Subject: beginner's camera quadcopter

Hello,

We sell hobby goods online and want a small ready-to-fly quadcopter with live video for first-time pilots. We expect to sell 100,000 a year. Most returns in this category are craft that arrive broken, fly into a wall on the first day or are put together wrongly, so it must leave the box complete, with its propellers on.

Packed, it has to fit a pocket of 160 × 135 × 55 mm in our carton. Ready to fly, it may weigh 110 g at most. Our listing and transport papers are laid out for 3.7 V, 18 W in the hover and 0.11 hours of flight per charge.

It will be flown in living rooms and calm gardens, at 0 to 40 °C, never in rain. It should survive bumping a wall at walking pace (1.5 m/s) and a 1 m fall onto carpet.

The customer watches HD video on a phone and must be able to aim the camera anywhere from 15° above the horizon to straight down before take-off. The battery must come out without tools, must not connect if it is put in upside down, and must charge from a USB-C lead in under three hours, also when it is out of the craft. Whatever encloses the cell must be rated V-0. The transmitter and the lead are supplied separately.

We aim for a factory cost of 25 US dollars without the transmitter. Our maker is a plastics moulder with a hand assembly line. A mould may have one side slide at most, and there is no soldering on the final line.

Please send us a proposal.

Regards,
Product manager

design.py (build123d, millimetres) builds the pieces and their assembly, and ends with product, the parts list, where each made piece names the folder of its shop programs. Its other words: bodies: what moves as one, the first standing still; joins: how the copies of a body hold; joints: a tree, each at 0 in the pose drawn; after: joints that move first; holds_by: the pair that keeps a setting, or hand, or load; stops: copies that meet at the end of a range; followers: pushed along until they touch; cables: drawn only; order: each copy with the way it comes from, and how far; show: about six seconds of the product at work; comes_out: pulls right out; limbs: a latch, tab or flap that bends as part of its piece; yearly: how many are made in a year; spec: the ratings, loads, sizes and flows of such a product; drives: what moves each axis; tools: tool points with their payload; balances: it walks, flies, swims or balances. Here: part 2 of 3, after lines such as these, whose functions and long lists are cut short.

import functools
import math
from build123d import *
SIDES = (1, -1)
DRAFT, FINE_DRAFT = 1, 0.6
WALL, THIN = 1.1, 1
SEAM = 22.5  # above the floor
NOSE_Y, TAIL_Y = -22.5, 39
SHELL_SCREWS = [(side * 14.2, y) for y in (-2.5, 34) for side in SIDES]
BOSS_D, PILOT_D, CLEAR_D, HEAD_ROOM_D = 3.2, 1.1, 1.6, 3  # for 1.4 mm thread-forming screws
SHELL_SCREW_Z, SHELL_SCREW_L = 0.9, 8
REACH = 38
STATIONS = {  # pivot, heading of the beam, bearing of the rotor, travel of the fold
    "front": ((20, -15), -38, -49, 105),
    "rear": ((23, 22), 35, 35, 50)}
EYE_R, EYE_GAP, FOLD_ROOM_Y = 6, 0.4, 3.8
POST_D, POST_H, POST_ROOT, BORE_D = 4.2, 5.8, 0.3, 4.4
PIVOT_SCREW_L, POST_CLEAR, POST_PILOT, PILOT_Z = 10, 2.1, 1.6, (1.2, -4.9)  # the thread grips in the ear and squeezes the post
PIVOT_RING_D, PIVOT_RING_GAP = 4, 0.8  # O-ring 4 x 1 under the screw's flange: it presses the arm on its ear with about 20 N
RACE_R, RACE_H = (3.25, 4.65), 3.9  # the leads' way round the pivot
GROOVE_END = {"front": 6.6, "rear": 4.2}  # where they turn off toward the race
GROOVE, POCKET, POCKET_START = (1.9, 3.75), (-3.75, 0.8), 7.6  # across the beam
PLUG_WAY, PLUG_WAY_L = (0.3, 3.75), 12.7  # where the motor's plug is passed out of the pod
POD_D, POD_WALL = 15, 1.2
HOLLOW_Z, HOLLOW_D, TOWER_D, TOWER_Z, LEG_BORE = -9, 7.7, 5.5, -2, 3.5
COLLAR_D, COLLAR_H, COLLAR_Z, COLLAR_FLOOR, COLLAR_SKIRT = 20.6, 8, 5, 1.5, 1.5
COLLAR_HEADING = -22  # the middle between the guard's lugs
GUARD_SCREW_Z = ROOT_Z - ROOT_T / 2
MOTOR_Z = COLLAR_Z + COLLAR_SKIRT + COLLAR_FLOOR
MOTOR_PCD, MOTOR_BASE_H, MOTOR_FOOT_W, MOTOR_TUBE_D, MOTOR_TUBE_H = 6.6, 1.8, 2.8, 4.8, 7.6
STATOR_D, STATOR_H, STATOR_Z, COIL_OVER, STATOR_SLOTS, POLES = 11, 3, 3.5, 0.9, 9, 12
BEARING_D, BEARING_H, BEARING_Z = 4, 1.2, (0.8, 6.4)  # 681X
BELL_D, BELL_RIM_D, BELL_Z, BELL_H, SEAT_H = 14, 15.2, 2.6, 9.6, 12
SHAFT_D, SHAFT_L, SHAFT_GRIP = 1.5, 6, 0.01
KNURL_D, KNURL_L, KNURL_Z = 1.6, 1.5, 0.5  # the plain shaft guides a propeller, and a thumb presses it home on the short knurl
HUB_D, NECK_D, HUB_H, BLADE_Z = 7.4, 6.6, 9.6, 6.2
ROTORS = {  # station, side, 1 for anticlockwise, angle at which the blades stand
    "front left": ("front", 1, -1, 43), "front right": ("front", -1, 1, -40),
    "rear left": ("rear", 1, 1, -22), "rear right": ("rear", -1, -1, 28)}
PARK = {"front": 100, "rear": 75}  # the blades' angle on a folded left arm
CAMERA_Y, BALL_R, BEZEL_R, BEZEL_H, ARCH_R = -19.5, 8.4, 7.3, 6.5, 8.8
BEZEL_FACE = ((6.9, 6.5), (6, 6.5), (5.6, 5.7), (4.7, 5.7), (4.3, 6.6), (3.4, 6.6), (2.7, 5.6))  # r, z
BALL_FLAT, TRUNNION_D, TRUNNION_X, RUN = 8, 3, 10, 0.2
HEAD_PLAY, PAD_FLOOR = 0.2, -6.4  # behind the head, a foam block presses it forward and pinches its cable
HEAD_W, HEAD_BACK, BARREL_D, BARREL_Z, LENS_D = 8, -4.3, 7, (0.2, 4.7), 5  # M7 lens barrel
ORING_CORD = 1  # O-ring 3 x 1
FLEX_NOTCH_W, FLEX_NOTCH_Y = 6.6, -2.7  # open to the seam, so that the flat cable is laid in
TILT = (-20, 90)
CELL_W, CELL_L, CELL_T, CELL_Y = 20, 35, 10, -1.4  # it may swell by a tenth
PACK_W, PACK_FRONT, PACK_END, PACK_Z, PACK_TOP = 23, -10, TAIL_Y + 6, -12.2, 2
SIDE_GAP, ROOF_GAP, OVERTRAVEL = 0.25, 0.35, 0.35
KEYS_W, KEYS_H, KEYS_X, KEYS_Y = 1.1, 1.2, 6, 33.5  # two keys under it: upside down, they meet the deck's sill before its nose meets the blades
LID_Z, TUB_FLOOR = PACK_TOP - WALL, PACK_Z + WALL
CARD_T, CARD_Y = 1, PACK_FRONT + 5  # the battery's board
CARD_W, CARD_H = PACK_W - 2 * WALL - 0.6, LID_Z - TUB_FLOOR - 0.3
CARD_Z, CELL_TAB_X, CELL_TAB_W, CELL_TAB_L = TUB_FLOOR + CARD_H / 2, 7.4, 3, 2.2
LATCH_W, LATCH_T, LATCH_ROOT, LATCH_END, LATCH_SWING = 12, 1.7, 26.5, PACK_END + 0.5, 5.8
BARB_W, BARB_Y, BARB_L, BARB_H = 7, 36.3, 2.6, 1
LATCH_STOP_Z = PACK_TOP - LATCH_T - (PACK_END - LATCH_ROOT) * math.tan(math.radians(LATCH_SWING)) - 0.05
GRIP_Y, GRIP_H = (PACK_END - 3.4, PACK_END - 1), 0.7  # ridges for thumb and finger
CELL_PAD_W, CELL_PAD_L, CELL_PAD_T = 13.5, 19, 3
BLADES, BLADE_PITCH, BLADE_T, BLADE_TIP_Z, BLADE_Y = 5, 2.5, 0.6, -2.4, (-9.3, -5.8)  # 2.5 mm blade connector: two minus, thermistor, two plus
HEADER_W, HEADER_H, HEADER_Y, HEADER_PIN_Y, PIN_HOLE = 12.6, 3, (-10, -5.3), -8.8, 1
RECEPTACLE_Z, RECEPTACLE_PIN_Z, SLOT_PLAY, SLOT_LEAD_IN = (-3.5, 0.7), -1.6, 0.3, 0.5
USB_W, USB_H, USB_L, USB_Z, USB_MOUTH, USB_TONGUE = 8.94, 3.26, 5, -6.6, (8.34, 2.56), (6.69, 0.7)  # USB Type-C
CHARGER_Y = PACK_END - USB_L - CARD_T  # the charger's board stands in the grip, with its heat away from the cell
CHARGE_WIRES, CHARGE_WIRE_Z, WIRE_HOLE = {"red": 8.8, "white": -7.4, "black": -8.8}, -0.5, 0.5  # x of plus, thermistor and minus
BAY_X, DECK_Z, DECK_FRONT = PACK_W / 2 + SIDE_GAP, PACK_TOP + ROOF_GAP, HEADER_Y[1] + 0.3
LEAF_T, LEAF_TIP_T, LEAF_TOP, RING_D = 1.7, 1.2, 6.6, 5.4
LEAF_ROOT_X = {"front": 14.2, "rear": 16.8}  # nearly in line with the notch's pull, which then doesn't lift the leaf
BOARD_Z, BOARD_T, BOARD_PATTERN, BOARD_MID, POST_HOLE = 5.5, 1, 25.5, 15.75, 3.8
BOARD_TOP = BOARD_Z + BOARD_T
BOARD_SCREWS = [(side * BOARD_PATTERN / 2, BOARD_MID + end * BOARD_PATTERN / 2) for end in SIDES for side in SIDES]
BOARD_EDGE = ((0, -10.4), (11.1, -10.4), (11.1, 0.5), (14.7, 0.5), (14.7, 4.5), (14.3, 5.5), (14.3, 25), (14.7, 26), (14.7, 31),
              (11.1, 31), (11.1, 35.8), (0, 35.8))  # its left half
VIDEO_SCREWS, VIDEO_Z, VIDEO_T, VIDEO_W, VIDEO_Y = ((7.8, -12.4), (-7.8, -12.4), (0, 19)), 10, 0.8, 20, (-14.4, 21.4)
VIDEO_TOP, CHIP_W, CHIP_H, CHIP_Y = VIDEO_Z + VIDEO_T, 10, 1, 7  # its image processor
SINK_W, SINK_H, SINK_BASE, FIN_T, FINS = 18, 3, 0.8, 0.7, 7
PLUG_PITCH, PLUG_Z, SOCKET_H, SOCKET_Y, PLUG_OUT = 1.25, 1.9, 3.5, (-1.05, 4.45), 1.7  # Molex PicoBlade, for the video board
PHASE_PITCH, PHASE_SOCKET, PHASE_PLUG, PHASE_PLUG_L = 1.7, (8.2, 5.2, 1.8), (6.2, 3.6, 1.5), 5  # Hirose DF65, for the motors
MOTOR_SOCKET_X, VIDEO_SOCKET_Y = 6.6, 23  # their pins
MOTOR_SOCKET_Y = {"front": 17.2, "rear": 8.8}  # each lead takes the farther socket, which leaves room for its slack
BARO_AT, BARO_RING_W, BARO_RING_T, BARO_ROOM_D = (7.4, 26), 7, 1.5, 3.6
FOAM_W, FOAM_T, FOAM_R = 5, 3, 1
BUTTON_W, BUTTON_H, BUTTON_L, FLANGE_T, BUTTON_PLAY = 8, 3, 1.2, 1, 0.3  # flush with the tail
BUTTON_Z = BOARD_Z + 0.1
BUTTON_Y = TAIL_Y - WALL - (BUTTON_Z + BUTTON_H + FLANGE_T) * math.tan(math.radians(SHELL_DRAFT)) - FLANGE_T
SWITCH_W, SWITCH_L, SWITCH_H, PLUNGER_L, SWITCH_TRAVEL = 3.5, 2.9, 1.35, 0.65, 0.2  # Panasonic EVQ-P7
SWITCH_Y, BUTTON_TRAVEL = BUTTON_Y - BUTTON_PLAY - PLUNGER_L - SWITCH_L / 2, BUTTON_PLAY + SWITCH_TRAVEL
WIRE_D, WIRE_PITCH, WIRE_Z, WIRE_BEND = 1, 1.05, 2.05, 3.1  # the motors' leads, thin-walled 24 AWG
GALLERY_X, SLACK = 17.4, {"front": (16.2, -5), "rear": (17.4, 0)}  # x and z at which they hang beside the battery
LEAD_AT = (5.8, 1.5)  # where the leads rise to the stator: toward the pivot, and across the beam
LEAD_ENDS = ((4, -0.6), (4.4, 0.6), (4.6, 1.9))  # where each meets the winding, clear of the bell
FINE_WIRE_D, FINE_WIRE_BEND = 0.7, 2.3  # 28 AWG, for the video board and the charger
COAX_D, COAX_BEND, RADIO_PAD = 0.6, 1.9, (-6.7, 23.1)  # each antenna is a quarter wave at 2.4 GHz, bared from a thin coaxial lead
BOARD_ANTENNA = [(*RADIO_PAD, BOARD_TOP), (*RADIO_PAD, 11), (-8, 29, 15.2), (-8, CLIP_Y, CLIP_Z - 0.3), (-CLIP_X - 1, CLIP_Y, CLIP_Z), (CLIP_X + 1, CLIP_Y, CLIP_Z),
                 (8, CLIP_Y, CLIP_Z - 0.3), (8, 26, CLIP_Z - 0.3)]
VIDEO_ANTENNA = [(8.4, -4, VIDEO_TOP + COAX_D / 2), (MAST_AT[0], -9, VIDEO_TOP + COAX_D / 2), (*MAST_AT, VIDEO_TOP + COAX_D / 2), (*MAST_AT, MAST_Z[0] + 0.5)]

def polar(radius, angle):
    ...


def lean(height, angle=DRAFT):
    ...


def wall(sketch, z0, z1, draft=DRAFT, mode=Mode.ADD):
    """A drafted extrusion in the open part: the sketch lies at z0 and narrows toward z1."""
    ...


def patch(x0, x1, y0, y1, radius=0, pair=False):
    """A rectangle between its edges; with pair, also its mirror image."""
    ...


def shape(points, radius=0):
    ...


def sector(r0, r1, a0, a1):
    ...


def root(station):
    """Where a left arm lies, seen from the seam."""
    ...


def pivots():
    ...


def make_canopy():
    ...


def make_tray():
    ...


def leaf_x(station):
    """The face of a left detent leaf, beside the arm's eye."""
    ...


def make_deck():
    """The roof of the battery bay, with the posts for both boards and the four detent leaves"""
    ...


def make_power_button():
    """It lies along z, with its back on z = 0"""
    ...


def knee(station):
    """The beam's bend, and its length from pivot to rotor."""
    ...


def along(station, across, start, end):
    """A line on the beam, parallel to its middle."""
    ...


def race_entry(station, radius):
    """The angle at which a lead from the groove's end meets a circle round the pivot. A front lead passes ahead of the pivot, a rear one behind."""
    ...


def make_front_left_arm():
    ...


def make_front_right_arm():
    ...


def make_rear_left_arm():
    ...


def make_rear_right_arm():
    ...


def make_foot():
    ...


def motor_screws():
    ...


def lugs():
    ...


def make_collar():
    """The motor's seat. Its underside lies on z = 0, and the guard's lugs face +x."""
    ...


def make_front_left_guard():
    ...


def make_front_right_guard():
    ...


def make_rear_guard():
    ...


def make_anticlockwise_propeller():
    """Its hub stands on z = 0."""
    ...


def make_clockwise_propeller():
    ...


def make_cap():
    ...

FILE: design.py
def make_motor_base():
    with BuildPart() as base:
        with BuildSketch():
            with PolarLocations(MOTOR_PCD / 4, 3, 60):
                SlotCenterToCenter(MOTOR_PCD / 2, MOTOR_FOOT_W)
            with Locations(*motor_screws()):
                Circle(0.7, mode=Mode.SUBTRACT)
        extrude(amount=MOTOR_BASE_H)
        Cylinder(MOTOR_TUBE_D / 2, MOTOR_TUBE_H, align=(Align.CENTER, Align.CENTER, Align.MIN))
        Cylinder(BEARING_D / 2 - 0.4, 3 * MOTOR_TUBE_H, mode=Mode.SUBTRACT)
        with Locations((0, 0, BEARING_Z[0] + BEARING_H - 2), (0, 0, BEARING_Z[1] + 2)):
            Cylinder(BEARING_D / 2, 4, mode=Mode.SUBTRACT)
    return base.part


def make_motor_bearing():
    with BuildPart() as bearing:
        with BuildSketch():
            Circle(BEARING_D / 2)
            Circle(SHAFT_D / 2 + 0.02, mode=Mode.SUBTRACT)
        extrude(amount=BEARING_H)
    return bearing.part


def make_motor_stator():
    with BuildPart() as stator:
        with Locations((0, 0, STATOR_Z + STATOR_H / 2)):
            Cylinder(STATOR_D / 2, STATOR_H)
            Cylinder(STATOR_D / 2 - 0.5, STATOR_H + 2 * COIL_OVER)
            Cylinder(MOTOR_TUBE_D / 2, BELL_H, mode=Mode.SUBTRACT)
            with PolarLocations(STATOR_D / 2 - 1, STATOR_SLOTS, 20):
                Box(3, 0.5, BELL_H, mode=Mode.SUBTRACT)
    return stator.part


def make_motor_bell():
    """The bell with its magnets, its shaft and the shaft's clip."""
    outer, rim, shaft, lid = BELL_D / 2, BELL_RIM_D / 2, SHAFT_D / 2, MOTOR_TUBE_H + 0.3
    with BuildPart() as bell:
        with BuildSketch(Plane.XZ) as section:
            Polygon((0, 0.2), (shaft, 0.2), (shaft, 0.5), (1.3, 0.5), (1.3, BEARING_Z[0] - 0.05), (shaft, BEARING_Z[0] - 0.05), (shaft, MOTOR_TUBE_H + 0.05),
                    (1.3, MOTOR_TUBE_H + 0.05), (1.3, lid), (outer - 0.5, lid), (outer - 0.5, BELL_Z), (outer, BELL_Z), (outer, BELL_H - 1.8),
                    (rim, BELL_H - 1.5), (rim, BELL_H), (rim - 1.3, BELL_H), (rim - 1.5, BELL_H - 0.9), (5, BELL_H - 0.9), (4.8, BELL_H + 0.7),
                    (3.9, BELL_H + 0.9), (NECK_D / 2 + 0.2, SEAT_H), (shaft, SEAT_H), (shaft, SEAT_H + SHAFT_L - 0.2), (shaft - 0.2, SEAT_H + SHAFT_L),
                    (0, SEAT_H + SHAFT_L), align=None)
            fillet(section.vertices().filter_by(lambda v: abs(v.Y - BELL_H) < 0.01 or abs(v.Y - BELL_H - 0.7) < 0.01), 0.45)
        revolve(axis=Axis.Z)
        with Locations((0, 0, SEAT_H + KNURL_Z + KNURL_L / 2)), PolarLocations(KNURL_D / 2 - 0.1, 10):
            Cylinder(0.1, KNURL_L)
        for pole in range(POLES):
            extrude(sector(STATOR_D / 2 + 0.2, outer - 0.4, pole * 360 / POLES - 11, pole * 360 / POLES + 11).translate((0, 0, STATOR_Z)), amount=STATOR_H, dir=(0, 0, 1))
        for angle in range(0, 360, 90):  # air windows
            extrude(sector(5.1, 6, angle - 28, angle + 28).translate((0, 0, lid - 0.1)), amount=1, dir=(0, 0, 1), mode=Mode.SUBTRACT)
    return bell.part


def trunnions(way):
    """Flats and half trunnions on one half of the camera's ball."""
    with Locations(*[(side * (BALL_FLAT + 2), 0, 0) for side in SIDES]):
        Box(4, 8, 8, mode=Mode.SUBTRACT)
    with Locations(*[(side * (BALL_FLAT + TRUNNION_X - 0.4) / 2, 0, 0) for side in SIDES]):
        Cylinder(TRUNNION_D / 2, TRUNNION_X - BALL_FLAT + 0.4, rotation=(0, 90, 0))
    with BuildPart(mode=Mode.PRIVATE) as room:
        with Locations((0, 0, -way * 2)):
            Box(30, 6, 4)
        Box(2 * BALL_FLAT - 1.4, 8, 10, mode=Mode.SUBTRACT)
    add(room.part, mode=Mode.SUBTRACT)


def make_camera_bezel():
    """The front half of the camera's ball, looking along +z."""
    neck, inner = math.sqrt(BALL_R ** 2 - BEZEL_R ** 2), BALL_R - 1.2
    with BuildPart() as bezel:
        with BuildSketch(Plane.XZ):
            with BuildLine():
                RadiusArc((BALL_R, 0), (BEZEL_R, neck), -BALL_R)
                Polyline((BEZEL_R, neck), (BEZEL_R - 0.04, BEZEL_H - 0.4), *BEZEL_FACE, (BEZEL_FACE[-1][0], BARREL_Z[1]), (BARREL_D / 2 + 0.1, BARREL_Z[1]),
                         (BARREL_D / 2 + 0.15, 1.8), (BARREL_D / 2 + 1.1, 1.8), (BARREL_D / 2 + 1.2, BARREL_Z[1] - 0.1), (6.1, BARREL_Z[1] - 0.1),
                         (6.3, 3.4), (inner - 0.05, 1.3), (inner, 0), (BALL_R, 0))
            make_face()
        revolve(axis=Axis.Z)
        trunnions(1)
    return bezel.part


def make_camera_back():
    """The rear half of the camera's ball, with a lip that enters the front half"""
    lip, pocket, ledge = BALL_R - 1.3, 5.8, HEAD_BACK - HEAD_PLAY
    with BuildPart() as back:
        with BuildSketch(Plane.XZ):
            with BuildLine():
                RadiusArc((0, -BALL_R), (BALL_R, 0), -BALL_R)
                Polyline((BALL_R, 0), (lip, 0), (lip - 0.1, 1), (pocket + 0.1, 1), (pocket, ledge), (4.4, ledge), (4.3, -5.8),
                         (3.5, PAD_FLOOR), (0, PAD_FLOOR), (0, -BALL_R))
            make_face()
        revolve(axis=Axis.Z)
        trunnions(-1)
        for y in (-2.2, 2.2):  # ribs that keep the head square
            wall(patch(HEAD_W / 2 + 0.1, 6, y - 0.58, y + 0.58, pair=True), ledge - 0.1, -0.5, FINE_DRAFT)
        wall(patch(-FLEX_NOTCH_W / 2, FLEX_NOTCH_W / 2, -BALL_R - 2, FLEX_NOTCH_Y, 0.8), 1.5, -BALL_R - 1, mode=Mode.SUBTRACT)
    return back.part


def make_camera_head():
    with BuildPart() as head:
        with BuildSketch(Plane.XY.offset(HEAD_BACK)):
            RectangleRounded(HEAD_W, HEAD_W, 0.4)
        extrude(amount=BARREL_Z[0] - HEAD_BACK)
        with BuildSketch(Plane.XY.offset(BARREL_Z[0])):
            Circle(BARREL_D / 2)
        extrude(amount=BARREL_Z[1] - BARREL_Z[0])
        chamfer(head.edges().group_by(Axis.Z)[-1], 0.3)
    return head.part


def make_camera_lens():
    with BuildPart() as lens:
        with BuildSketch(Plane.XZ):
            with BuildLine():
                Polyline((0, BARREL_Z[1] + 1.5), (0, BARREL_Z[1]), (LENS_D / 2, BARREL_Z[1]), (LENS_D / 2, BARREL_Z[1] + 0.7))
                RadiusArc((LENS_D / 2, BARREL_Z[1] + 0.7), (0, BARREL_Z[1] + 1.5), -4.3)
            make_face()
        revolve(axis=Axis.Z)
    return lens.part


def make_o_ring():
    with BuildPart() as ring:
        Torus((TRUNNION_D + ORING_CORD) / 2, ORING_CORD / 2)
    return ring.part


def make_pivot_o_ring():
    with BuildPart() as ring:
        Torus((PIVOT_RING_D + ORING_CORD) / 2, ORING_CORD / 2)
    return ring.part


def tub_notches():
    """Open to the rim: the window for the receptacle, the one for the USB socket and the charge light, and the room under the latch."""
    with BuildPart() as notches:
        wall(patch(-HEADER_W / 2 - 0.3, HEADER_W / 2 + 0.3, PACK_FRONT - 1, PACK_FRONT + WALL + 0.4), LID_Z + 1, RECEPTACLE_Z[0] - 0.2)
        wall(patch(-USB_W / 2 - 0.4, USB_W / 2 + 0.4, PACK_END - WALL - 0.45, PACK_END + 0.9), LID_Z + 1, USB_Z - USB_H / 2 - 0.2)
        wall(patch(-LATCH_W / 2 - 0.4, LATCH_W / 2 + 0.4, PACK_END - WALL - 0.4, PACK_END + 1), LID_Z + 1, LATCH_STOP_Z)
    return notches.part


def make_battery_tub():
    half, behind = PACK_W / 2, CELL_Y + CELL_L + 0.1
    with BuildPart() as tub:
        wall(patch(-half, half, PACK_FRONT, PACK_END, 1.2), LID_Z, PACK_Z, FINE_DRAFT)
        chamfer(tub.edges().group_by(Axis.Z)[0], 0.4)
        wall(patch(WALL - half, half - WALL, PACK_FRONT + WALL, PACK_END - WALL, 0.3), LID_Z, TUB_FLOOR, FINE_DRAFT, Mode.SUBTRACT)
        for y in (CARD_Y - 1.3, CARD_Y + CARD_T, CHARGER_Y - 1.2, CHARGER_Y + CARD_T + 0.1):  # slots for the boards
            wall(patch(half - 2.1, half - 0.5, y, y + 1.2, pair=True), TUB_FLOOR, LID_Z - 1.2, FINE_DRAFT)
        wall(patch(0.5 - half, half - 0.5, behind, behind + 1.2), TUB_FLOOR, TUB_FLOOR + CELL_T, FINE_DRAFT)  # shuts the cell off from the grip
        wall(patch(-0.6, 0.6, behind + 0.6, CHARGER_Y), TUB_FLOOR, USB_Z + USB_H / 2, FINE_DRAFT)  # backs the USB socket
        for y in GRIP_Y:
            wall(patch(-LATCH_W / 2 - 2, LATCH_W / 2 + 2, y - 0.7, y + 0.4, 0.4), PACK_Z, PACK_Z - GRIP_H, 5)
        wall(patch(KEYS_X - KEYS_W / 2, KEYS_X + KEYS_W / 2, KEYS_Y, TAIL_Y, pair=True), PACK_Z, PACK_Z - KEYS_H)
        add(tub_notches(), mode=Mode.SUBTRACT)
    return tub.part


def make_battery_lid():
    """With the latch, whose barb catches in the deck. One pinch of the pack's tail frees it and draws the pack"""
    half, way = PACK_W / 2, (BLADES - 1) * BLADE_PITCH / 2 + 1
    with BuildPart() as lid:
        with BuildSketch(Plane.XY.offset(LID_Z)):
            add(patch(-half, half, PACK_FRONT, PACK_END, 1.2))
            add(patch(-LATCH_W / 2, LATCH_W / 2, PACK_END - 3, LATCH_END, 1))
            add(patch(LATCH_W / 2, LATCH_W / 2 + 1.1, LATCH_ROOT - 0.5, PACK_END + 1, 0.5, pair=True), mode=Mode.SUBTRACT)
            add(patch(-way, way, PACK_FRONT - 1, CARD_Y - 0.2, 0.3), mode=Mode.SUBTRACT)  # the blades' way
        extrude(amount=WALL)
        with BuildSketch(Plane.YZ):
            Polygon((BARB_Y - BARB_L, PACK_TOP), (BARB_Y, PACK_TOP), (BARB_Y - 0.02, PACK_TOP + BARB_H), (BARB_Y - 0.6, PACK_TOP + BARB_H), align=None)
        extrude(amount=BARB_W / 2, both=True)
        for y in GRIP_Y:
            wall(patch(0.5 - LATCH_W / 2, LATCH_W / 2 - 0.5, y - 0.4, y + 0.7, 0.4), PACK_TOP, PACK_TOP + GRIP_H, 5)
        wall(patch(-LATCH_W / 2, LATCH_W / 2, LATCH_ROOT - 3, LATCH_END, 1), LID_Z, PACK_TOP - LATCH_T)
        wall(patch(WALL + 0.1 - half, half - WALL - 0.1, LATCH_ROOT - 6, LATCH_ROOT - 0.6, 0.5), LID_Z, PACK_TOP - LATCH_T)  # rib across the latch's root
        wall(patch(half - WALL - 1.15, half - WALL - 0.1, CELL_Y + 1, CELL_Y + 7, pair=True), LID_Z, PACK_TOP - LATCH_T)  # ribs that enter the tub
    return lid.part


def make_cell():
    """It lies on z = 0, with its tabs toward -y."""
    with BuildPart() as cell:
        with Locations((0, CELL_L / 2, CELL_T / 2)):
            Box(CELL_W, CELL_L, CELL_T)
        fillet(cell.edges(), 1.4)
        reach = CELL_Y - CARD_Y - CARD_T
        with Locations(*[(side * CELL_TAB_X, 0.5 - reach / 2, CELL_T / 2) for side in SIDES]):
            Box(CELL_TAB_W, reach + 1, 0.2)
        with Locations(*[(side * CELL_TAB_X, 0.1 - reach, (CELL_T - CELL_TAB_L) / 2 + 0.1) for side in SIDES]):
            Box(CELL_TAB_W, 0.2, CELL_TAB_L)
    return cell.part


def make_cell_pad():
    with BuildPart() as pad:
        with BuildSketch():
            RectangleRounded(CELL_PAD_W, CELL_PAD_L, FOAM_R)
        extrude(amount=CELL_PAD_T)
    return pad.part


def make_foam_block():
    with BuildPart() as foam:
        with BuildSketch():
            RectangleRounded(FOAM_W, FOAM_W, FOAM_R)
        extrude(amount=FOAM_T)
    return foam.part


def make_barometer_ring():
    """Open-cell foam round the barometer. A foam block roofs it, clear of the sensor's port, which breathes through the ring"""
    with BuildPart() as ring:
        with BuildSketch():
            RectangleRounded(BARO_RING_W, BARO_RING_W, FOAM_R)
            Circle(BARO_ROOM_D / 2, mode=Mode.SUBTRACT)
        extrude(amount=BARO_RING_T)
    return ring.part


def pole_offsets(poles, pitch=PLUG_PITCH):
    return [(k - (poles - 1) / 2) * pitch for k in range(poles)]


def wire_holes():
    return [(x, CARD_Z - CHARGE_WIRE_Z) for x in CHARGE_WIRES.values()]


def make_battery_board():
    with BuildPart() as board:
        with BuildSketch():
            RectangleRounded(CARD_W, CARD_H, 0.6)
            with Locations((0, CARD_Z - RECEPTACLE_PIN_Z)), GridLocations(BLADE_PITCH, 0, BLADES, 1):
                Circle(PIN_HOLE / 2, mode=Mode.SUBTRACT)
            with Locations(*wire_holes()):
                Circle(WIRE_HOLE / 2, mode=Mode.SUBTRACT)
        extrude(amount=CARD_T)
    return board.part


def make_charger_board():
    """Its two ears reach up to the lid, with the latch between them"""
    with BuildPart() as board:
        with BuildSketch():
            RectangleRounded(CARD_W, CARD_H, 0.6)
            add(patch(-LATCH_W / 2 - 0.3, LATCH_W / 2 + 0.3, -CARD_H, CARD_Z - LATCH_STOP_Z, 0.6), mode=Mode.SUBTRACT)
            with Locations(*wire_holes()):
                Circle(WIRE_HOLE / 2, mode=Mode.SUBTRACT)
        extrude(amount=CARD_T)
    return board.part


def make_battery_header():
    """The blades in their housing, as they hang under the flight board"""
    neck = BOARD_Z - HEADER_H
    with BuildPart() as header:
        with BuildSketch(Plane.XY.offset(neck)):
            add(patch(-HEADER_W / 2, HEADER_W / 2, *HEADER_Y))
        extrude(amount=HEADER_H)
        with BuildSketch(Plane.XY.offset(neck)):
            with Locations((0, sum(BLADE_Y) / 2)), GridLocations(BLADE_PITCH, 0, BLADES, 1):
                SlotOverall(BLADE_Y[1] - BLADE_Y[0], BLADE_T, rotation=90)
        extrude(amount=BLADE_TIP_Z - neck)
        with Locations((0, HEADER_PIN_Y, BOARD_Z)), GridLocations(BLADE_PITCH, 0, BLADES, 1):
            Box(BLADE_T, BLADE_T, BOARD_T + 0.8, align=(Align.CENTER, Align.CENTER, Align.MIN))
    return header.part


def make_battery_receptacle():
    """Its slots are open ahead and above. Their mouths centre the pack, and twin springs pinch each blade"""
    face, half, floor = PACK_FRONT + 0.1, BLADE_T / 2 + SLOT_PLAY, BLADE_TIP_Z - ROOF_GAP - 0.2
    side = [(half + SLOT_LEAD_IN, face), (half, face + 0.7), (half, face + 1.5), (BLADE_T / 2, face + 2.1), (BLADE_T / 2, face + 2.7), (half, face + 3), (half, CARD_Y - 0.3)]
    with BuildPart() as receptacle:
        with BuildSketch(Plane.XY.offset(RECEPTACLE_Z[0])):
            add(patch(-HEADER_W / 2, HEADER_W / 2, face, CARD_Y))
        extrude(amount=RECEPTACLE_Z[1] - RECEPTACLE_Z[0])
        with BuildSketch(Plane.XY.offset(floor)):
            with GridLocations(BLADE_PITCH, 0, BLADES, 1):
                Polygon(*side, *[(-x, y) for x, y in side[::-1]], align=None)
        extrude(amount=RECEPTACLE_Z[1] - floor, mode=Mode.SUBTRACT)
        with Locations((0, CARD_Y, RECEPTACLE_PIN_Z)), GridLocations(BLADE_PITCH, 0, BLADES, 1):
            Box(BLADE_T, CARD_T + 0.5, BLADE_T, align=(Align.CENTER, Align.MIN, Align.CENTER))
    return receptacle.part


def make_usb_socket():
    """It stands on z = 0 with its mouth up"""
    with BuildPart() as socket:
        with BuildSketch():
            SlotOverall(USB_W, USB_H)
        extrude(amount=USB_L)
        with BuildSketch(Plane.XY.offset(0.3)):
            SlotOverall(*USB_MOUTH)
        extrude(amount=USB_L, mode=Mode.SUBTRACT)
        Box(*USB_TONGUE, USB_L - 0.5, align=(Align.CENTER, Align.CENTER, Align.MIN))
    return socket.part


def socket_places():
    """Each socket of the flight board: the middle of its pins, and the way its mouth faces."""
    places = {name: ((side * MOTOR_SOCKET_X, MOTOR_SOCKET_Y[station]), -side * 90) for name, (station, side, *_) in ROTORS.items()}
    return places | {"video": ((0, VIDEO_SOCKET_Y), 0)}


def board_outline():
    return [*BOARD_EDGE[1:-1], *[(-x, y) for x, y in BOARD_EDGE[-2:0:-1]]]


def make_flight_board():
    with BuildPart() as board:
        with BuildSketch():
            add(shape(board_outline(), 1))
            with Locations(*BOARD_SCREWS):
                Circle(CLEAR_D / 2, mode=Mode.SUBTRACT)
            with Locations(VIDEO_SCREWS[2]):
                Circle(POST_HOLE / 2, mode=Mode.SUBTRACT)
            with Locations((0, HEADER_PIN_Y)), GridLocations(BLADE_PITCH, 0, BLADES, 1):
                Circle(PIN_HOLE / 2, mode=Mode.SUBTRACT)
            with Locations((0, VIDEO_SOCKET_Y)), GridLocations(PLUG_PITCH, 0, 4, 1):
                Circle(0.25, mode=Mode.SUBTRACT)
        extrude(amount=BOARD_T)
    return board.part


def make_video_socket(poles=4):
    """It stands on z = 0 over its pins, with its mouth toward +y."""
    half = (poles - 1) * PLUG_PITCH / 2 + 1.5
    with BuildPart() as socket:
        extrude(patch(-half, half, *SOCKET_Y), amount=SOCKET_H)
        with Locations((0, SOCKET_Y[1], PLUG_Z)):
            Box(2 * half - 1, 5.6, 2.5, mode=Mode.SUBTRACT)
        with Locations((0, SOCKET_Y[1], SOCKET_H - 0.2)):
            Box(1.4, 5.6, 0.5, mode=Mode.SUBTRACT)  # keyway
        with Locations(*[(x, 0, -0.85) for x in pole_offsets(poles)]):
            Box(0.32, 0.32, 1.7)
    return socket.part


def make_video_plug(poles=4):
    """It lies as in its socket."""
    half = (poles - 1) * PLUG_PITCH / 2 + 1
    with BuildPart() as plug:
        with Locations((0, SOCKET_Y[1] - 2.8, PLUG_Z)):
            Box(2 * half + 0.04, 2.8 + PLUG_OUT, 2.54, align=(Align.CENTER, Align.MIN, Align.CENTER))
        with Locations((0, SOCKET_Y[1] - 2.8, SOCKET_H - 0.25)):
            Box(1.2, 2.8 + PLUG_OUT, 0.4, align=(Align.CENTER, Align.MIN, Align.CENTER))  # key
        with Locations((0, SOCKET_Y[1] + PLUG_OUT - 0.3, PLUG_Z)):
            Box(2 * half + 1, 0.6, 2.5)  # finger flange
    return plug.part


def make_motor_socket():
    """It lies on z = 0 behind its pins. The plug is pressed in from above, and the wires leave toward +y"""
    (width, length, height), (plug_w, plug_l, plug_h) = PHASE_SOCKET, PHASE_PLUG
    with BuildPart() as socket:
        extrude(patch(-width / 2, width / 2, 0, length), amount=height)
        with BuildSketch(Plane.XY.offset(height)):
            add(patch(-plug_w / 2, plug_w / 2, 0.8, 0.8 + plug_l))
            add(patch(-PHASE_PITCH - 0.8, PHASE_PITCH + 0.8, 2, length))
        extrude(amount=-plug_h, mode=Mode.SUBTRACT)
    return socket.part


def make_motor_plug():
    """It lies as in its socket, where its shoulders key it"""
    plug_w, plug_l, plug_h = PHASE_PLUG
    with BuildPart() as plug:
        with BuildSketch(Plane.XY.offset(PHASE_SOCKET[2])):
            add(patch(-plug_w / 2 - 0.02, plug_w / 2 + 0.02, 0.78, 0.82 + plug_l))
            add(patch(-PHASE_PITCH - 0.7, PHASE_PITCH + 0.7, 2, 0.8 + PHASE_PLUG_L))
        extrude(amount=-plug_h)
    return plug.part


def make_switch_body():
    with BuildPart() as body:
        extrude(patch(-SWITCH_W / 2, SWITCH_W / 2, -SWITCH_L / 2, SWITCH_L / 2), amount=SWITCH_H)
        with Locations((0, SWITCH_L / 2, SWITCH_H / 2)):
            Box(1.8, 2 * (1.4 + SWITCH_TRAVEL), 0.9, mode=Mode.SUBTRACT)
    return body.part


def make_switch_plunger():
    with BuildPart() as plunger:
        with Locations((0, SWITCH_L / 2 - 1.4, SWITCH_H / 2)):
            Box(1.7, 1.4 + PLUNGER_L, 0.8, align=(Align.CENTER, Align.MIN, Align.CENTER))
    return plunger.part


def make_video_board():
    with BuildPart() as board:
        with BuildSketch():
            add(patch(-VIDEO_W / 2, VIDEO_W / 2, *VIDEO_Y, 1.5))
            with Locations(*VIDEO_SCREWS):
                Circle(CLEAR_D / 2, mode=Mode.SUBTRACT)
        extrude(amount=VIDEO_T)
    return board.part


def make_video_parts():
    """The video board's flat cable socket, shielded radio and image processor, on their common ground sheet."""
    with BuildPart() as parts:
        extrude(patch(-4, 4, VIDEO_Y[0] + 1, CHIP_Y), amount=0.1)
        extrude(patch(-5.5, 5.5, VIDEO_Y[0] + 0.5, VIDEO_Y[0] + 4), amount=1.2)
        extrude(patch(-9, 7, VIDEO_Y[0] + 5, VIDEO_Y[0] + 11.5), amount=1.8)
        extrude(patch(-CHIP_W / 2, CHIP_W / 2, CHIP_Y - CHIP_W / 2, CHIP_Y + CHIP_W / 2), amount=CHIP_H)
    return parts.part


def make_heat_sink():
    """Its fins run fore and aft, with the air"""
    with BuildPart() as sink:
        Box(SINK_W, SINK_W, SINK_BASE, align=(Align.CENTER, Align.CENTER, Align.MIN))
        with GridLocations((SINK_W - FIN_T) / (FINS - 1), 0, FINS, 1):
            Box(FIN_T, SINK_W, SINK_H, align=(Align.CENTER, Align.CENTER, Align.MIN))
    return sink.part


def cross_screw(d, length, head_d, head_h, point, flange=0):
    """A pan head screw with a cross recess; the head bears on z = 0."""
    with BuildPart() as screw:
        with BuildSketch(Plane.XZ) as section:
            collar = [(flange / 2, 0), (flange / 2, 0.45), (head_d / 2, 0.45)] if flange else [(head_d / 2, 0)]
            Polygon((0, -length), (max(d / 2 - point / 2, 0.1 * d), -length), (d / 2, point - length), (d / 2, 0), *collar, (head_d / 2, head_h), (0, head_h), align=None)
            fillet(section.vertices().group_by(Axis.Y)[-1].sort_by(Axis.X)[-1], 0.45 * head_h)
        revolve(axis=Axis.Z)
        with Locations((0, 0, head_h)), PolarLocations(0, 2, angular_range=180):
            Box(head_d * 0.55, d * 0.22, head_h * 1.1, mode=Mode.SUBTRACT)
    return screw.part


def make_shell_screw():
    return cross_screw(1.4, SHELL_SCREW_L, 2.66, 1.16, 1.12)


def make_board_screw():
    return cross_screw(1.4, 4, 2.66, 1.16, 1.12)


def make_pod_screw():
    return cross_screw(1.7, 6, 3.23, 1.41, 1.36)


def make_pivot_screw():
    return cross_screw(2, PIVOT_SCREW_L, 4, 1.4, 1, flange=6)


def make_motor_screw():
    return cross_screw(1.4, 3, 2.3, 0.7, 0.2)


def to_side(vector, side):
    return Vector(side * vector.X, vector.Y, vector.Z)


def arm_place(name):
    station, side, *_ = ROTORS[name]
    (x, y), heading, *_ = STATIONS[station]
    return Location((side * x, y, SEAM), (0, 0, side * heading))


def rotor_at(name, z):
    """The point of a rotor's axis at z over the seam."""
    station, side, *_ = ROTORS[name]
    pivot, _, bearing, _ = STATIONS[station]
    return to_side(Vector(pivot) + polar(REACH, bearing) + Vector(0, 0, SEAM + z), side)


def pod_place(name, z):
    """On a rotor's axis."""
    return Location(rotor_at(name, z), (0, 0, COLLAR_HEADING if ROTORS[name][1] > 0 else 180 - COLLAR_HEADING))


def rotor_place(name, z):
    return Location(rotor_at(name, z), (0, 0, ROTORS[name][3]))


def socket_place(name):
    (x, y), turn = socket_places()[name]
    return Location((x, y, SEAM + BOARD_TOP), (0, 0, turn))


def laid(corners, radius):
    """Points and directions along a wire that runs straight from corner to corner, with bends of that radius."""
    corners = [Vector(corner) for corner in corners]
    ways = [(b - a).normalized() for a, b in zip(corners, corners[1:])]
    points = [(corners[0], ways[0])]
    for corner, before, after, bend in zip(corners[1:], ways, ways[1:], radius if isinstance(radius, list) else [radius] * len(ways)):
        cut = lean(bend, before.get_angle(after) / 2)
        points += [(point, way) for point, way in ((corner - before * cut, before), (corner + after * cut, after)) if (point - points[-1][0]).length > 0.4]
    return points + [(corners[-1], ways[-1])] * ((corners[-1] - points[-1][0]).length > 0.05)


def cable(d, finish, *runs):
    return {"d": d, "finish": finish, "through": [[body, list(point + Vector(0, 0, SEAM)), list(way)] for body, points in runs for point, way in points]}

def motor_lead(name, phase):
    """One of a motor's three wires: down from the stator, along the groove, round the pivot, through its slack beside the battery and up to its plug.

    Folding winds 7 mm of a front lead's 9 mm of slack onto the hub, and unwinds 3 mm of a rear lead.
    """
    station, side, *_ = ROTORS[name]
    (x, y), heading, *_ = STATIONS[station]
    _, length = knee(station)
    aft, step, race = (1 if station == "front" else -1), (phase - 1) * WIRE_PITCH, RACE_R[0] + WIRE_D / 2 + 0.05
    level, wide = Vector(0, 0, WIRE_Z + step), WIRE_BEND + WIRE_PITCH - step
    jog, drop = along(station, LEAD_AT[1], length - 10.6, length - LEAD_AT[0] - step)
    run = [drop, jog, *along(station, sum(GROOVE) / 2, GROOVE_END[station], length - PLUG_WAY_L - 0.6)[::-1]]
    entry, leave = race_entry(station, race), (-180 if station == "front" else 165) - heading
    wrap = [polar(race / math.cos(math.radians((leave - entry) / 4)), entry + (leave - entry) * share) for share in (0.25, 0.75)]
    back, across = LEAD_ENDS[phase]
    coil = along(station, across, length - back, length)[0] + Vector(0, 0, MOTOR_Z + STATOR_Z - COIL_OVER)
    beam = [coil, *[point + level for point in run + wrap]]
    (slack_x, slack_z), plug_y = SLACK[station], MOTOR_SOCKET_Y[station] + (1 - phase) * PHASE_PITCH * aft
    plug = Vector(MOTOR_SOCKET_X + 0.8 + PHASE_PLUG_L, plug_y, BOARD_TOP + PHASE_SOCKET[2] - PHASE_PLUG[2] / 2)
    if station == "front":
        gallery = [(x - race, y + 7.5, level.Z), (GALLERY_X, y + 11.5, level.Z), (GALLERY_X, y + 15 + step / 2, level.Z), (slack_x, y + 20 + step / 2, slack_z + step)]
    else:
        leaving = Vector(x, y) + polar(race, leave + heading)
        gallery = [(*tuple(leaving + polar(5.5, leave + heading + 90))[:2], level.Z), (GALLERY_X, y - 8 - step / 4, slack_z + step)]
    corners = [(root(station) * Pos(p)).position for p in beam] + gallery + [(slack_x, plug_y, slack_z + step), (slack_x, plug_y, plug.Z), plug]
    radii = [wide, *[WIRE_BEND] * (len(run) - 1), race, race, *[WIRE_BEND] * (len(gallery) + 2)]
    points = laid(corners, radii)
    inside = next(k for k, (p, _) in enumerate(points) if (p - Vector(x, y, level.Z)).length < race + 0.01) + 1
    points = [(to_side(p, side), to_side(w, side)) for p, w in points]
    return cable(WIRE_D, ("red pvc", "yellow pvc", "black pvc")[phase], (f"{name} arm", points[:inside]), ("body", points[inside:]))


def video_lead(x, colour):
    start = Vector(x, VIDEO_SOCKET_Y + SOCKET_Y[1] + PLUG_OUT, BOARD_TOP + PLUG_Z)
    turn, top = start.Y + FINE_WIRE_BEND + 0.4, start.Z + 2 * FINE_WIRE_BEND + 0.1
    pad = Vector(x + math.copysign(2, x), VIDEO_Y[1] - 1.5, VIDEO_TOP + FINE_WIRE_D / 2)
    return cable(FINE_WIRE_D, colour, ("body", laid([start, (x, turn, start.Z), (x, turn, top), (x, turn - 3, top), pad], FINE_WIRE_BEND)))


def charge_lead(colour, x):
    ends = [(x, y, CHARGE_WIRE_Z) for y in (CARD_Y + CARD_T, CHARGER_Y)]
    return cable(FINE_WIRE_D, f"{colour} pvc", ("battery", laid(ends, FINE_WIRE_BEND)))


def camera_flex():
    level, over = VIDEO_TOP + 0.6, BALL_R + 0.6
    head, behind = CAMERA_Y - HEAD_BACK + 0.08, CAMERA_Y + BALL_R + 0.3
    points = laid([(0, head, 1), (0, head, -3.5), (0, behind, -3.5), (0, behind, over), (0, CAMERA_Y + 1.5, over),
                   (0, CAMERA_Y + 1.5, level), (0, VIDEO_Y[0] + 0.5, level)], 1.2)
    return cable(0.15, "black polyimide", ("camera", points[:4]), ("body", points[4:]))


def fold(name):
    station, side, *_ = ROTORS[name]
    (x, y), _, _, travel = STATIONS[station]
    first = {"rear left fold": STATIONS["rear"][3], "rear right fold": STATIONS["rear"][3]} if station == "front" else {}
    return {"name": f"{name} fold", "type": "hinge", "on": "body", "moves": f"{name} arm", "at": [side * x, y, SEAM], "axis": [0, 0, side], "range": [0, travel],
            "after": parked() | first, "holds_by": [f"{name} detent", f"{name.capitalize()} arm-1"]}


def parked():
    """Each rotor's angle at which its blades lie fore and aft once the arms are folded."""
    return {f"{name} rotor": turn * (PARK[station] * side - side * STATIONS[station][3] - stands) % 180 for name, (station, side, turn, stands) in ROTORS.items()}


def detent(name):
    station, side, *_ = ROTORS[name]
    (x, y), *_ = STATIONS[station]
    ring_y = SHELL_SCREWS[0 if station == "front" else 2][1]
    start, across = ring_y - RING_D / 2, sorted((side * (leaf_x(station) - LEAF_TIP_T - 0.3), side * (x - EYE_R + 1.5)))
    return {"name": f"{name} detent", "of": "Deck-1", "box": [[across[0], y - 2, DECK_Z - 0.5], [across[1], start, LEAF_TOP + 0.5]],
            "at": [side * LEAF_ROOT_X[station], start, SEAM + (DECK_Z + LEAF_TOP) / 2], "axis": [0, 0, -side], "range": [0, 6.2]}


NAMES = list(ROTORS)
GUARD = dict(zip(NAMES, ("Front left guard-1", "Front right guard-1", "Rear guard-1", "Rear guard-2")))
PROPELLER = dict(zip(NAMES, ("Clockwise propeller-1", "Anticlockwise propeller-1", "Anticlockwise propeller-2", "Clockwise propeller-2")))


def copies(piece, count, start=0):
    return [f"{piece}-{start + k + 1}" for k in range(count)]


def motor(k):
    return [f"Motor base-{k + 1}", f"Motor stator-{k + 1}", *copies("Motor bearing", 2, 2 * k)]


def arm_steps(k, name):
    """Propeller and cap are pressed on while the shaft's lower end stands on an anvil, so that the motor's bearings take none of the force."""
    return [{"group": f"{name} drive", "steps": [
                {"put": [*motor(k), f"Motor bell-{k + 1}"]}, {"put": [PROPELLER[name]], "from": UP, "travel": 10},
                {"put": [f"Cap-{k + 1}"], "from": UP, "travel": 6}]},
            {"group": f"{name} motor", "steps": [
                {"put": [f"Collar-{k + 1}"]}, {"put": [f"@{name} drive"], "from": UP, "travel": 10},
                {"put": copies("Motor screw", 3, 3 * k), "from": DOWN, "travel": 15}]},
            {"group": f"{name} arm", "steps": [
                {"put": [f"{name.capitalize()} arm-1"]}, {"put": [f"@{name} motor"], "from": UP, "travel": 15},
                {"put": [f"Pod screw-{k + 1}"], "from": DOWN, "travel": 25}, {"put": [f"Foot-{k + 1}"], "from": DOWN, "travel": 8}]}]


if __name__ == "__main__":
    on_seam = Location((0, 0, SEAM))
    camera = Location((0, CAMERA_Y, SEAM), (90, 0, 0))
    switch = Location((0, SWITCH_Y, SEAM + BOARD_TOP))
    over = Rot(180, 0, 0)
    collar, foot, cap, rear_guard, o_ring, pivot_ring = make_collar(), make_foot(), make_cap(), make_rear_guard(), make_o_ring(), make_pivot_o_ring()
    clockwise, anticlockwise = make_clockwise_propeller(), make_anticlockwise_propeller()
    base, stator, bearing, bell = make_motor_base(), make_motor_stator(), make_motor_bearing(), make_motor_bell()
    socket, plug, foam = make_motor_socket(), make_motor_plug(), make_foam_block()
    shell_screw, board_screw, pod_screw, pivot_screw, motor_screw = make_shell_screw(), make_board_screw(), make_pod_screw(), make_pivot_screw(), make_motor_screw()
    assembly = Compound(children=[
        on_seam * make_tray(),  # Tray-1
        on_seam * make_canopy(),  # Canopy-1
        on_seam * make_deck(),  # Deck-1
        *[Location((x, y, SEAM + SHELL_SCREW_Z)) * over * shell_screw for x, y in SHELL_SCREWS],  # Shell screw
        arm_place("front left") * make_front_left_arm(),  # Front left arm-1
        arm_place("front right") * make_front_right_arm(),  # Front right arm-1
        arm_place("rear left") * make_rear_left_arm(),  # Rear left arm-1
        arm_place("rear right") * make_rear_right_arm(),  # Rear right arm-1
        *[Location((x, y, SEAM + POST_H - PIVOT_RING_GAP / 2)) * pivot_ring for x, y in pivots()],  # Pivot O-ring
        *[Location((x, y, SEAM + POST_H)) * pivot_screw for x, y in pivots()],  # Pivot screw
        *[pod_place(name, COLLAR_Z) * collar for name in NAMES],  # Collar
        *[pod_place(name, TOWER_Z - POD_WALL) * over * pod_screw for name in NAMES],  # Pod screw
        *[pod_place(name, -SEAM) * foot for name in NAMES],  # Foot
        pod_place("front left", COLLAR_Z) * make_front_left_guard(),  # Front left guard-1
        pod_place("front right", COLLAR_Z) * make_front_right_guard(),  # Front right guard-1
        *[pod_place(name, COLLAR_Z) * rear_guard for name in NAMES[2:]],  # Rear guard
        *[pod_place(name, COLLAR_Z + GUARD_SCREW_Z) * Pos(at) * over * shell_screw for name in NAMES for at in lugs()],  # Guard screw
        *[pod_place(name, MOTOR_Z) * base for name in NAMES],  # Motor base
        *[pod_place(name, MOTOR_Z) * stator for name in NAMES],  # Motor stator
        *[pod_place(name, MOTOR_Z + z) * bearing for name in NAMES for z in BEARING_Z],  # Motor bearing
        *[rotor_place(name, MOTOR_Z) * bell for name in NAMES],  # Motor bell
        *[pod_place(name, MOTOR_Z - COLLAR_FLOOR) * Pos(at) * over * motor_screw for name in NAMES for at in motor_screws()],  # Motor screw
        *[rotor_place(name, MOTOR_Z + SEAT_H) * clockwise for name in NAMES if ROTORS[name][2] < 0],  # Clockwise propeller
        *[rotor_place(name, MOTOR_Z + SEAT_H) * anticlockwise for name in NAMES if ROTORS[name][2] > 0],  # Anticlockwise propeller
        *[rotor_place(name, MOTOR_Z + SEAT_H + HUB_H) * cap for name in NAMES],  # Cap
        camera * make_camera_bezel(),  # Camera bezel-1
        camera * make_camera_back(),  # Camera back-1
        camera * make_camera_head(),  # Camera head-1
        camera * make_camera_lens(),  # Camera lens-1
        camera * Pos(0, 0, PAD_FLOOR) * foam,  # Foam block-1
        *[Location((side * (BALL_FLAT + ARCH_R) / 2, CAMERA_Y, SEAM), (0, 90, 0)) * o_ring for side in SIDES],  # O-ring
        Location((0, 0, SEAM + BOARD_Z)) * make_flight_board(),  # Flight board-1
        *[Location((x, y, SEAM + BOARD_TOP)) * board_screw for x, y in BOARD_SCREWS],  # Board screw
        on_seam * make_battery_header(),  # Battery header-1
        *[socket_place(name) * socket for name in NAMES],  # Motor socket
        *[socket_place(name) * plug for name in NAMES],  # Motor plug
        socket_place("video") * make_video_socket(),  # Video socket-1
        socket_place("video") * make_video_plug(),  # Video plug-1
        Location((*BARO_AT, SEAM + BOARD_TOP)) * make_barometer_ring(),  # Barometer ring-1
        Location((*BARO_AT, SEAM + BOARD_TOP + BARO_RING_T)) * foam,  # Foam block-2
        switch * make_switch_body(),  # Switch body-1
        switch * make_switch_plunger(),  # Switch plunger-1
        Location((0, BUTTON_Y, SEAM + BUTTON_Z), (-90, 0, 0)) * make_power_button(),  # Power button-1
        Location((0, 0, SEAM + VIDEO_Z)) * make_video_board(),  # Video board-1
        Location((0, 0, SEAM + VIDEO_TOP)) * make_video_parts(),  # Video parts-1
        Location((0, CHIP_Y, SEAM + VIDEO_TOP + CHIP_H)) * make_heat_sink(),  # Heat sink-1
        *[Location((x, y, SEAM + VIDEO_TOP)) * board_screw for x, y in VIDEO_SCREWS],  # Board screw
        on_seam * make_battery_tub(),  # Battery tub-1
        on_seam * make_battery_lid(),  # Battery lid-1
        Location((0, CARD_Y, SEAM + CARD_Z), (-90, 0, 0)) * make_battery_board(),  # Battery board-1
        on_seam * make_battery_receptacle(),  # Battery receptacle-1
        Location((0, CHARGER_Y, SEAM + CARD_Z), (-90, 0, 0)) * make_charger_board(),  # Charger board-1
        Location((0, CHARGER_Y + CARD_T, SEAM + USB_Z), (-90, 0, 0)) * make_usb_socket(),  # USB socket-1
        Location((0, CELL_Y, SEAM + TUB_FLOOR)) * make_cell(),  # Cell-1
        Location((0, CELL_Y + CELL_PAD_L / 2, SEAM + LID_Z - CELL_PAD_T)) * make_cell_pad(),  # Cell pad-1
        Location((0, CELL_Y, SEAM + TUB_FLOOR + CELL_T / 2), (90, 0, 0)) * foam,  # Foam block-3
    ])

UP, DOWN, AFT, FORE = [0, 0, 1], [0, 0, -1], [0, 1, 0], [0, -1, 0]
MOTOR = "brushless outrunner motor 1103, 10000 KV, 0.2 ohm, 3.7 V 3 A, knurled shaft 1.5"
CAMERA = "HD camera head 1280 x 720, 8 x 8 holder, M7 lens, flat cable"
VIDEO = "Wi-Fi video board 2.4 GHz, 5 V 1.3 W"  # the phone records
SWITCH = "side-push tactile switch EVQ-P7, 3.5 x 2.9, 12 V 50 mA, 2.2 N"


def made(name, material, finish, **more):
    return {name: {"folder": name.lower().replace(" ", "_"), "material": material, "finish": finish, **more}}


def bought(name, material, finish, grams, **more):
    return {"bought": name, "material": material, "finish": finish, "grams": grams, **more}


def male(d, pitch, length):
    return [{"male": True, "d": d, "pitch": pitch, "from": [0, 0, 0], "to": [0, 0, -length]}]


product = {
    "name": "Folding FPV quadcopter",
    "yearly": 100000,
    "balances": True,
    "pieces": {
        **made("Tray", "PA6-GF30", "#1d1d1f plastic"),
        **made("Canopy", "ABS", "#ee1c25 plastic"),
        **made("Deck", "acetal (POM)", "#1d1d1f plastic"),
        **{key: value for name in NAMES for key, value in made(f"{name.capitalize()} arm", "PA6-GF30", "#27292c plastic").items()},
        **made("Collar", "ABS", "#e0261c plastic"),
        **made("Foot", "TPE", "black rubber"),
        **made("Front left guard", "PA6", "white plastic"),
        **made("Front right guard", "PA6", "white plastic"),
        **made("Rear guard", "PA6", "white plastic"),
        **made("Clockwise propeller", "PA6", "#414753 plastic"),
        **made("Anticlockwise propeller", "PA6", "#414753 plastic"),
        **made("Cap", "ABS", "chrome"),
        **made("Camera bezel", "ABS", "#161617 plastic"),
        **made("Camera back", "ABS", "#161617 plastic"),
        **made("Power button", "ABS", "#1d1d1f plastic"),
        **made("Battery tub", "PC-ABS V0", "#1d1d1f plastic"),
        **made("Battery lid", "PC-ABS V0", "#1d1d1f plastic"),
        **made("Cell pad", "foam", "black foam"),
        **made("Foam block", "foam", "black foam"),
        **made("Barometer ring", "foam", "black foam"),
        **made("Flight board", "FR4", "green"),
        **made("Battery board", "FR4", "green"),
        **made("Charger board", "FR4", "green"),
        "Motor base": bought(MOTOR, "aluminium 7075", "black anodised", 0.3, threads=[
            {"male": False, "d": 1.4, "pitch": 0.3, "from": [at.X, at.Y, 0], "to": [at.X, at.Y, MOTOR_BASE_H]} for at in motor_screws()]),
        "Motor stator": bought(MOTOR, "copper on silicon steel", "copper", 1.5),
        "Motor bearing": bought(MOTOR, "bearing steel", "steel", 0.08),
        "Motor bell": bought(MOTOR, "aluminium, steel and magnets", "#141416 paint", 1.8),
        "Camera head": bought(CAMERA, "plastic and silicon", "black plastic", 0.7),
        "Camera lens": bought(CAMERA, "glass", "#10141c plastic", 0.1),
        "Video board": bought(VIDEO, "glass-epoxy", "#14532d plastic", 1.2),
        "Video parts": bought(VIDEO, "tinplate and silicon", "nickel", 1.6),
        "Heat sink": bought("finned heat sink 18 x 18 x 3 with thermal tape", "aluminium 6063", "black anodised", 1.2),
        "Cell": bought("lithium polymer pouch cell 102035, 3.7 V, 600 mAh, 25 C, tabs", "foil pouch, lithium polymer", "silver foil", 16),
        "Battery header": bought("blade battery header, 5 poles, 2.5 pitch, gilded, 7 A a pole", "PA66 and brass", "black plastic", 0.75),
        "Battery receptacle": bought("blade battery receptacle, 5 poles, 2.5 pitch, gilded twin springs, 7 A a pole", "PA66 and phosphor bronze", "black plastic", 0.45),
        "USB socket": bought("USB-C socket, upright, 5 high, 6 pins, 5 V 3 A", "stainless steel and PA66", "nickel", 0.35),
        "Motor socket": bought("Hirose socket DF65-3P-1.7V, 3 poles, 1.7 pitch, 4 A", "LCP", "black plastic", 0.08),
        "Motor plug": bought("Hirose plug DF65-3S-1.7C, 3 poles, 1.7 pitch, 4 A on 24 AWG", "LCP", "#efe9d8 plastic", 0.07),
        "Video socket": bought("PicoBlade socket 53048-0410, 4 poles, 1.25 pitch", "PA66", "#efe9d8 plastic", 0.1),
        "Video plug": bought("PicoBlade plug 51021-0400, 4 poles, 1.25 pitch", "PA66", "#efe9d8 plastic", 0.06),
        "Switch body": bought(SWITCH, "PA6", "black plastic", 0.03),
        "Switch plunger": bought(SWITCH, "PA6", "black plastic", 0.003),
        "O-ring": {"bought": "ORING 3x1"},
        "Pivot O-ring": {"bought": "ORING 4x1"},
        "Shell screw": {"bought": "TAPPING 1.4x8"},
        "Guard screw": {"bought": "TAPPING 1.4x8"},
        "Board screw": {"bought": "TAPPING 1.4x4"},
        "Pod screw": {"bought": "TAPPING 1.7x6"},
        "Pivot screw": bought("flanged pan head screw for plastics PWA 2 x 10", "steel", "blackened steel", 0.38, threads=male(2, -0.6, PIVOT_SCREW_L)),
        "Motor screw": bought("micro pan head screw M1.4 x 3 with nylon locking patch", "steel", "blackened steel", 0.05, threads=male(1.4, 0.3, 3)),
    },
    "bodies": {
        "body": ["Tray-1"],
        **{f"{name} arm": [f"{name.capitalize()} arm-1", f"Collar-{k + 1}", f"Pod screw-{k + 1}", f"Foot-{k + 1}", GUARD[name], *motor(k),
                           *copies("Motor screw", 3, 3 * k), *copies("Guard screw", 2, 2 * k)] for k, name in enumerate(NAMES)},
        **{f"{name} propeller": [f"Motor bell-{k + 1}", PROPELLER[name], f"Cap-{k + 1}"] for k, name in enumerate(NAMES)},
        "camera": ["Camera bezel-1", "Camera back-1", "Camera head-1", "Camera lens-1", "Foam block-1", *copies("O-ring", 2)],
        "battery": ["Battery tub-1", "Battery lid-1", "Battery board-1", "Battery receptacle-1", "Charger board-1", "USB socket-1", "Cell-1", "Cell pad-1", "Foam block-3"],
        "button": ["Power button-1"],
        "plunger": ["Switch plunger-1"],
    },
    "joins": [
        *[join for k, name in enumerate(NAMES) for join in (
            [f"Foot-{k + 1}", f"{name.capitalize()} arm-1", "press"],
            [PROPELLER[name], f"Motor bell-{k + 1}", "press"], [f"Cap-{k + 1}", PROPELLER[name], "press"],
            [f"Motor socket-{k + 1}", "Flight board-1", "solder"],
            [f"Motor plug-{k + 1}", f"Motor socket-{k + 1}", "press"])],  # plugged by hand, held by its friction lock
        *[[part, "Flight board-1", "solder"] for part in ("Battery header-1", "Video socket-1", "Switch body-1")],
        *[[part, "Battery board-1", "solder"] for part in ("Battery receptacle-1", "Cell-1")],
        ["USB socket-1", "Charger board-1", "solder"],
        ["Video plug-1", "Video socket-1", "press"],  # plugged by hand, held by its friction lock
        ["Video parts-1", "Video board-1", "solder"],
        ["Heat sink-1", "Video parts-1", "glue"],
        ["Camera lens-1", "Camera head-1", "glue"],
        ["Foam block-1", "Camera back-1", "glue"],
        ["Barometer ring-1", "Flight board-1", "glue"],
        ["Foam block-2", "Barometer ring-1", "glue"],
        ["Foam block-3", "Cell-1", "glue"],
        ["Camera back-1", "Camera bezel-1", "weld"],  # by ultrasound; the ridge that melts away is not drawn
        ["Battery lid-1", "Battery tub-1", "weld"],  # by ultrasound, except along the latch; the ridge that melts away is not drawn
        ["Cell pad-1", "Battery lid-1", "glue"],
    ],
    "joints": [
        *[fold(name) for name in NAMES],
        *[{"name": f"{name} rotor", "type": "hinge", "on": f"{name} arm", "moves": f"{name} propeller", "at": list(rotor_at(name, MOTOR_Z)),
           "axis": [0, 0, ROTORS[name][2]]} for name in NAMES],
        {"name": "camera tilt", "type": "hinge", "on": "body", "moves": "camera", "at": [0, CAMERA_Y, SEAM], "axis": [1, 0, 0], "range": list(TILT),
         "holds_by": ["O-ring-1", "Tray-1"]},  # both O-rings rub, on the cradles of tray and canopy
        {"name": "battery slide", "type": "slide", "on": "body", "moves": "battery", "at": [0, TAIL_Y, SEAM + PACK_Z], "axis": AFT,
         "range": [-OVERTRAVEL, TAIL_Y - PACK_FRONT + 1], "comes_out": True, "after": {"battery latch": LATCH_SWING}, "holds_by": ["battery latch", "Deck-1"]},
        {"name": "power button", "type": "slide", "on": "body", "moves": "button", "at": [0, BUTTON_Y, SEAM + BUTTON_Z + BUTTON_H / 2], "axis": FORE,
         "range": [0, BUTTON_TRAVEL]},
        {"name": "switch", "type": "slide", "on": "body", "moves": "plunger", "at": [0, SWITCH_Y, SEAM + BOARD_TOP + SWITCH_H / 2], "axis": FORE,
         "range": [0, SWITCH_TRAVEL]},
    ],
    "stops": [
        *[{"joint": f"{name} fold", "at": at, "between": [f"{name.capitalize()} arm-1", "Tray-1"]} for name in NAMES for at in fold(name)["range"]],
        {"joint": "camera tilt", "at": TILT[0], "between": ["Camera bezel-1", "Canopy-1"]},
        {"joint": "camera tilt", "at": TILT[1], "between": ["Camera bezel-1", "Tray-1"]},
        {"joint": "battery slide", "at": -OVERTRAVEL, "between": ["Battery tub-1", "Tray-1"]},
        {"joint": "power button", "at": 0, "between": ["Power button-1", "Canopy-1"]},
        {"joint": "power button", "at": BUTTON_TRAVEL, "between": ["Power button-1", "Switch plunger-1"]},
        {"joint": "switch", "at": SWITCH_TRAVEL, "between": ["Switch plunger-1", "Switch body-1"]},
    ],
    "limbs": [
        *[detent(name) for name in NAMES],
        {"name": "battery latch", "of": "Battery lid-1", "box": [[-LATCH_W / 2 - 0.5, LATCH_ROOT, LID_Z - 1], [LATCH_W / 2 + 0.5, LATCH_END + 1, PACK_TOP + 2]],
         "at": [0, LATCH_ROOT, SEAM + PACK_TOP - LATCH_T / 2], "axis": [-1, 0, 0], "range": [0, LATCH_SWING]},
    ],
    "followers": [
        *[{"joint": f"{name} detent", "between": [f"{name} detent", f"{name.capitalize()} arm-1"], "toward": -1} for name in NAMES],
        {"joint": "switch", "between": ["Switch plunger-1", "Power button-1"], "toward": -1},
    ],
    # 10,000 rpm/V gives 0.95 mN m for each ampere over the 0.4 A of idling. A rotor hovers with 1.4 mN m at 16,500 rpm.
    # At 3 A it has 2.4 mN m, 21,500 rpm and 0.4 N of thrust. That takes 2.15 V, and 0.6 V in the winding, 0.2 V in bridge and leads and
    # 0.6 V in the 50 milliohms of cell, protection, blades, shunt and master switch: 3.55 V. All four then lift 1.7 times the weight, and 1.6 times
    # at 3.4 V. The rear pair carries 57% of it. On a fuller cell the controllers hold the speed, and so the current, to these figures.
    "drives": [{"joint": f"{name} rotor", "by": [f"Motor stator-{k + 1}", f"Motor bell-{k + 1}"], "rated": 0.0016, "peak": 0.0024, "speed": 21500 * 6}
               for k, name in enumerate(NAMES)],
    "tools": [{"on": "Camera lens-1", "at": [0, CAMERA_Y - BEZEL_H, SEAM], "payload_kg": 0}],  # it carries nothing but its camera
    # VBAT, 3.7 V, 5 A hovering and 12.5 A at most: cell (15 A), battery board (protection, thermistor), two 7 A blades a pole, flight board.
    # U1 reads the current at the shunt and the pack's thermistor on the middle blade. It throttles at 12.5 A, and cuts the drives if that doesn't help.
    # Charging, 5 V 0.3 A: USB-C socket, charger and light on the charger board in the pack's tail, and three wires to the battery board, through whose protection it charges.
    # VSW, 3.7 V, 12.5 A: master switch Q1 and Q2 from VBAT. A two-second press of the button, the stop command or a reset of U1 open it,
    # and all drives are dead. U1 also opens it after three idle minutes, since only the rotors drive air through the body.
    # +5V, 0.45 A: step-up converter U7 from VSW, so that nothing browns out when the cell sags.
    # +3V0, 0.1 A: regulator U5 from +5V, or from VBAT while asleep, for the flight controller U1, the inertial sensor U2, the barometer U3,
    # the radio U4, the shunt's amplifier U8 and both lights.
    # DRIVE, 3 V, 0.06 A: regulator U6 from +5V, for the motor controllers U11 to U14.
    # Each motor, 3 A at most: six transistors on VSW, its 4 A socket, three 24 AWG wires. It has no brake or encoder.
    # Its controller stops a blocked rotor within 0.1 s, when the back-EMF fails.
    # Video, 0.26 A: four wires from +5V to the video board, which feeds the camera head through the flat cable.
    "cables": [
        *[motor_lead(name, phase) for name in NAMES for phase in range(3)],
        *[video_lead(x, colour) for x, colour in zip(pole_offsets(4), ("white pvc", "yellow pvc", "black pvc", "red pvc"))],
        *[charge_lead(colour, x) for colour, x in CHARGE_WIRES.items()],
        camera_flex(),
        cable(COAX_D, "white pvc", ("body", laid(BOARD_ANTENNA, COAX_BEND))),  # an antenna, with one end free
        cable(COAX_D, "grey pvc", ("body", laid(VIDEO_ANTENNA, COAX_BEND))),  # an antenna, with one end free
    ],
    "order": [
        {"put": ["Tray-1"]},
        {"put": ["Deck-1"], "from": UP, "travel": 15},
        *[step for k, name in enumerate(NAMES) for step in (*arm_steps(k, name), {"put": [f"@{name} arm"], "from": UP, "travel": 15})],
        {"put": copies("Pivot O-ring", 4), "from": UP, "travel": 5},
        {"put": copies("Pivot screw", 4), "from": UP, "travel": 12},
        {"group": "camera back", "steps": [{"put": ["Camera back-1"]}, {"put": ["Foam block-1"], "from": FORE, "travel": 10}]},
        {"group": "camera", "steps": [
            {"put": ["Camera bezel-1"]}, {"put": ["Camera head-1", "Camera lens-1"], "from": AFT, "travel": 12},
            {"put": ["@camera back"], "from": AFT, "travel": 12},
            {"put": ["O-ring-1"], "from": [1, 0, 0], "travel": 5}, {"put": ["O-ring-2"], "from": [-1, 0, 0], "travel": 5}]},
        {"put": ["@camera"], "from": UP, "travel": 25},
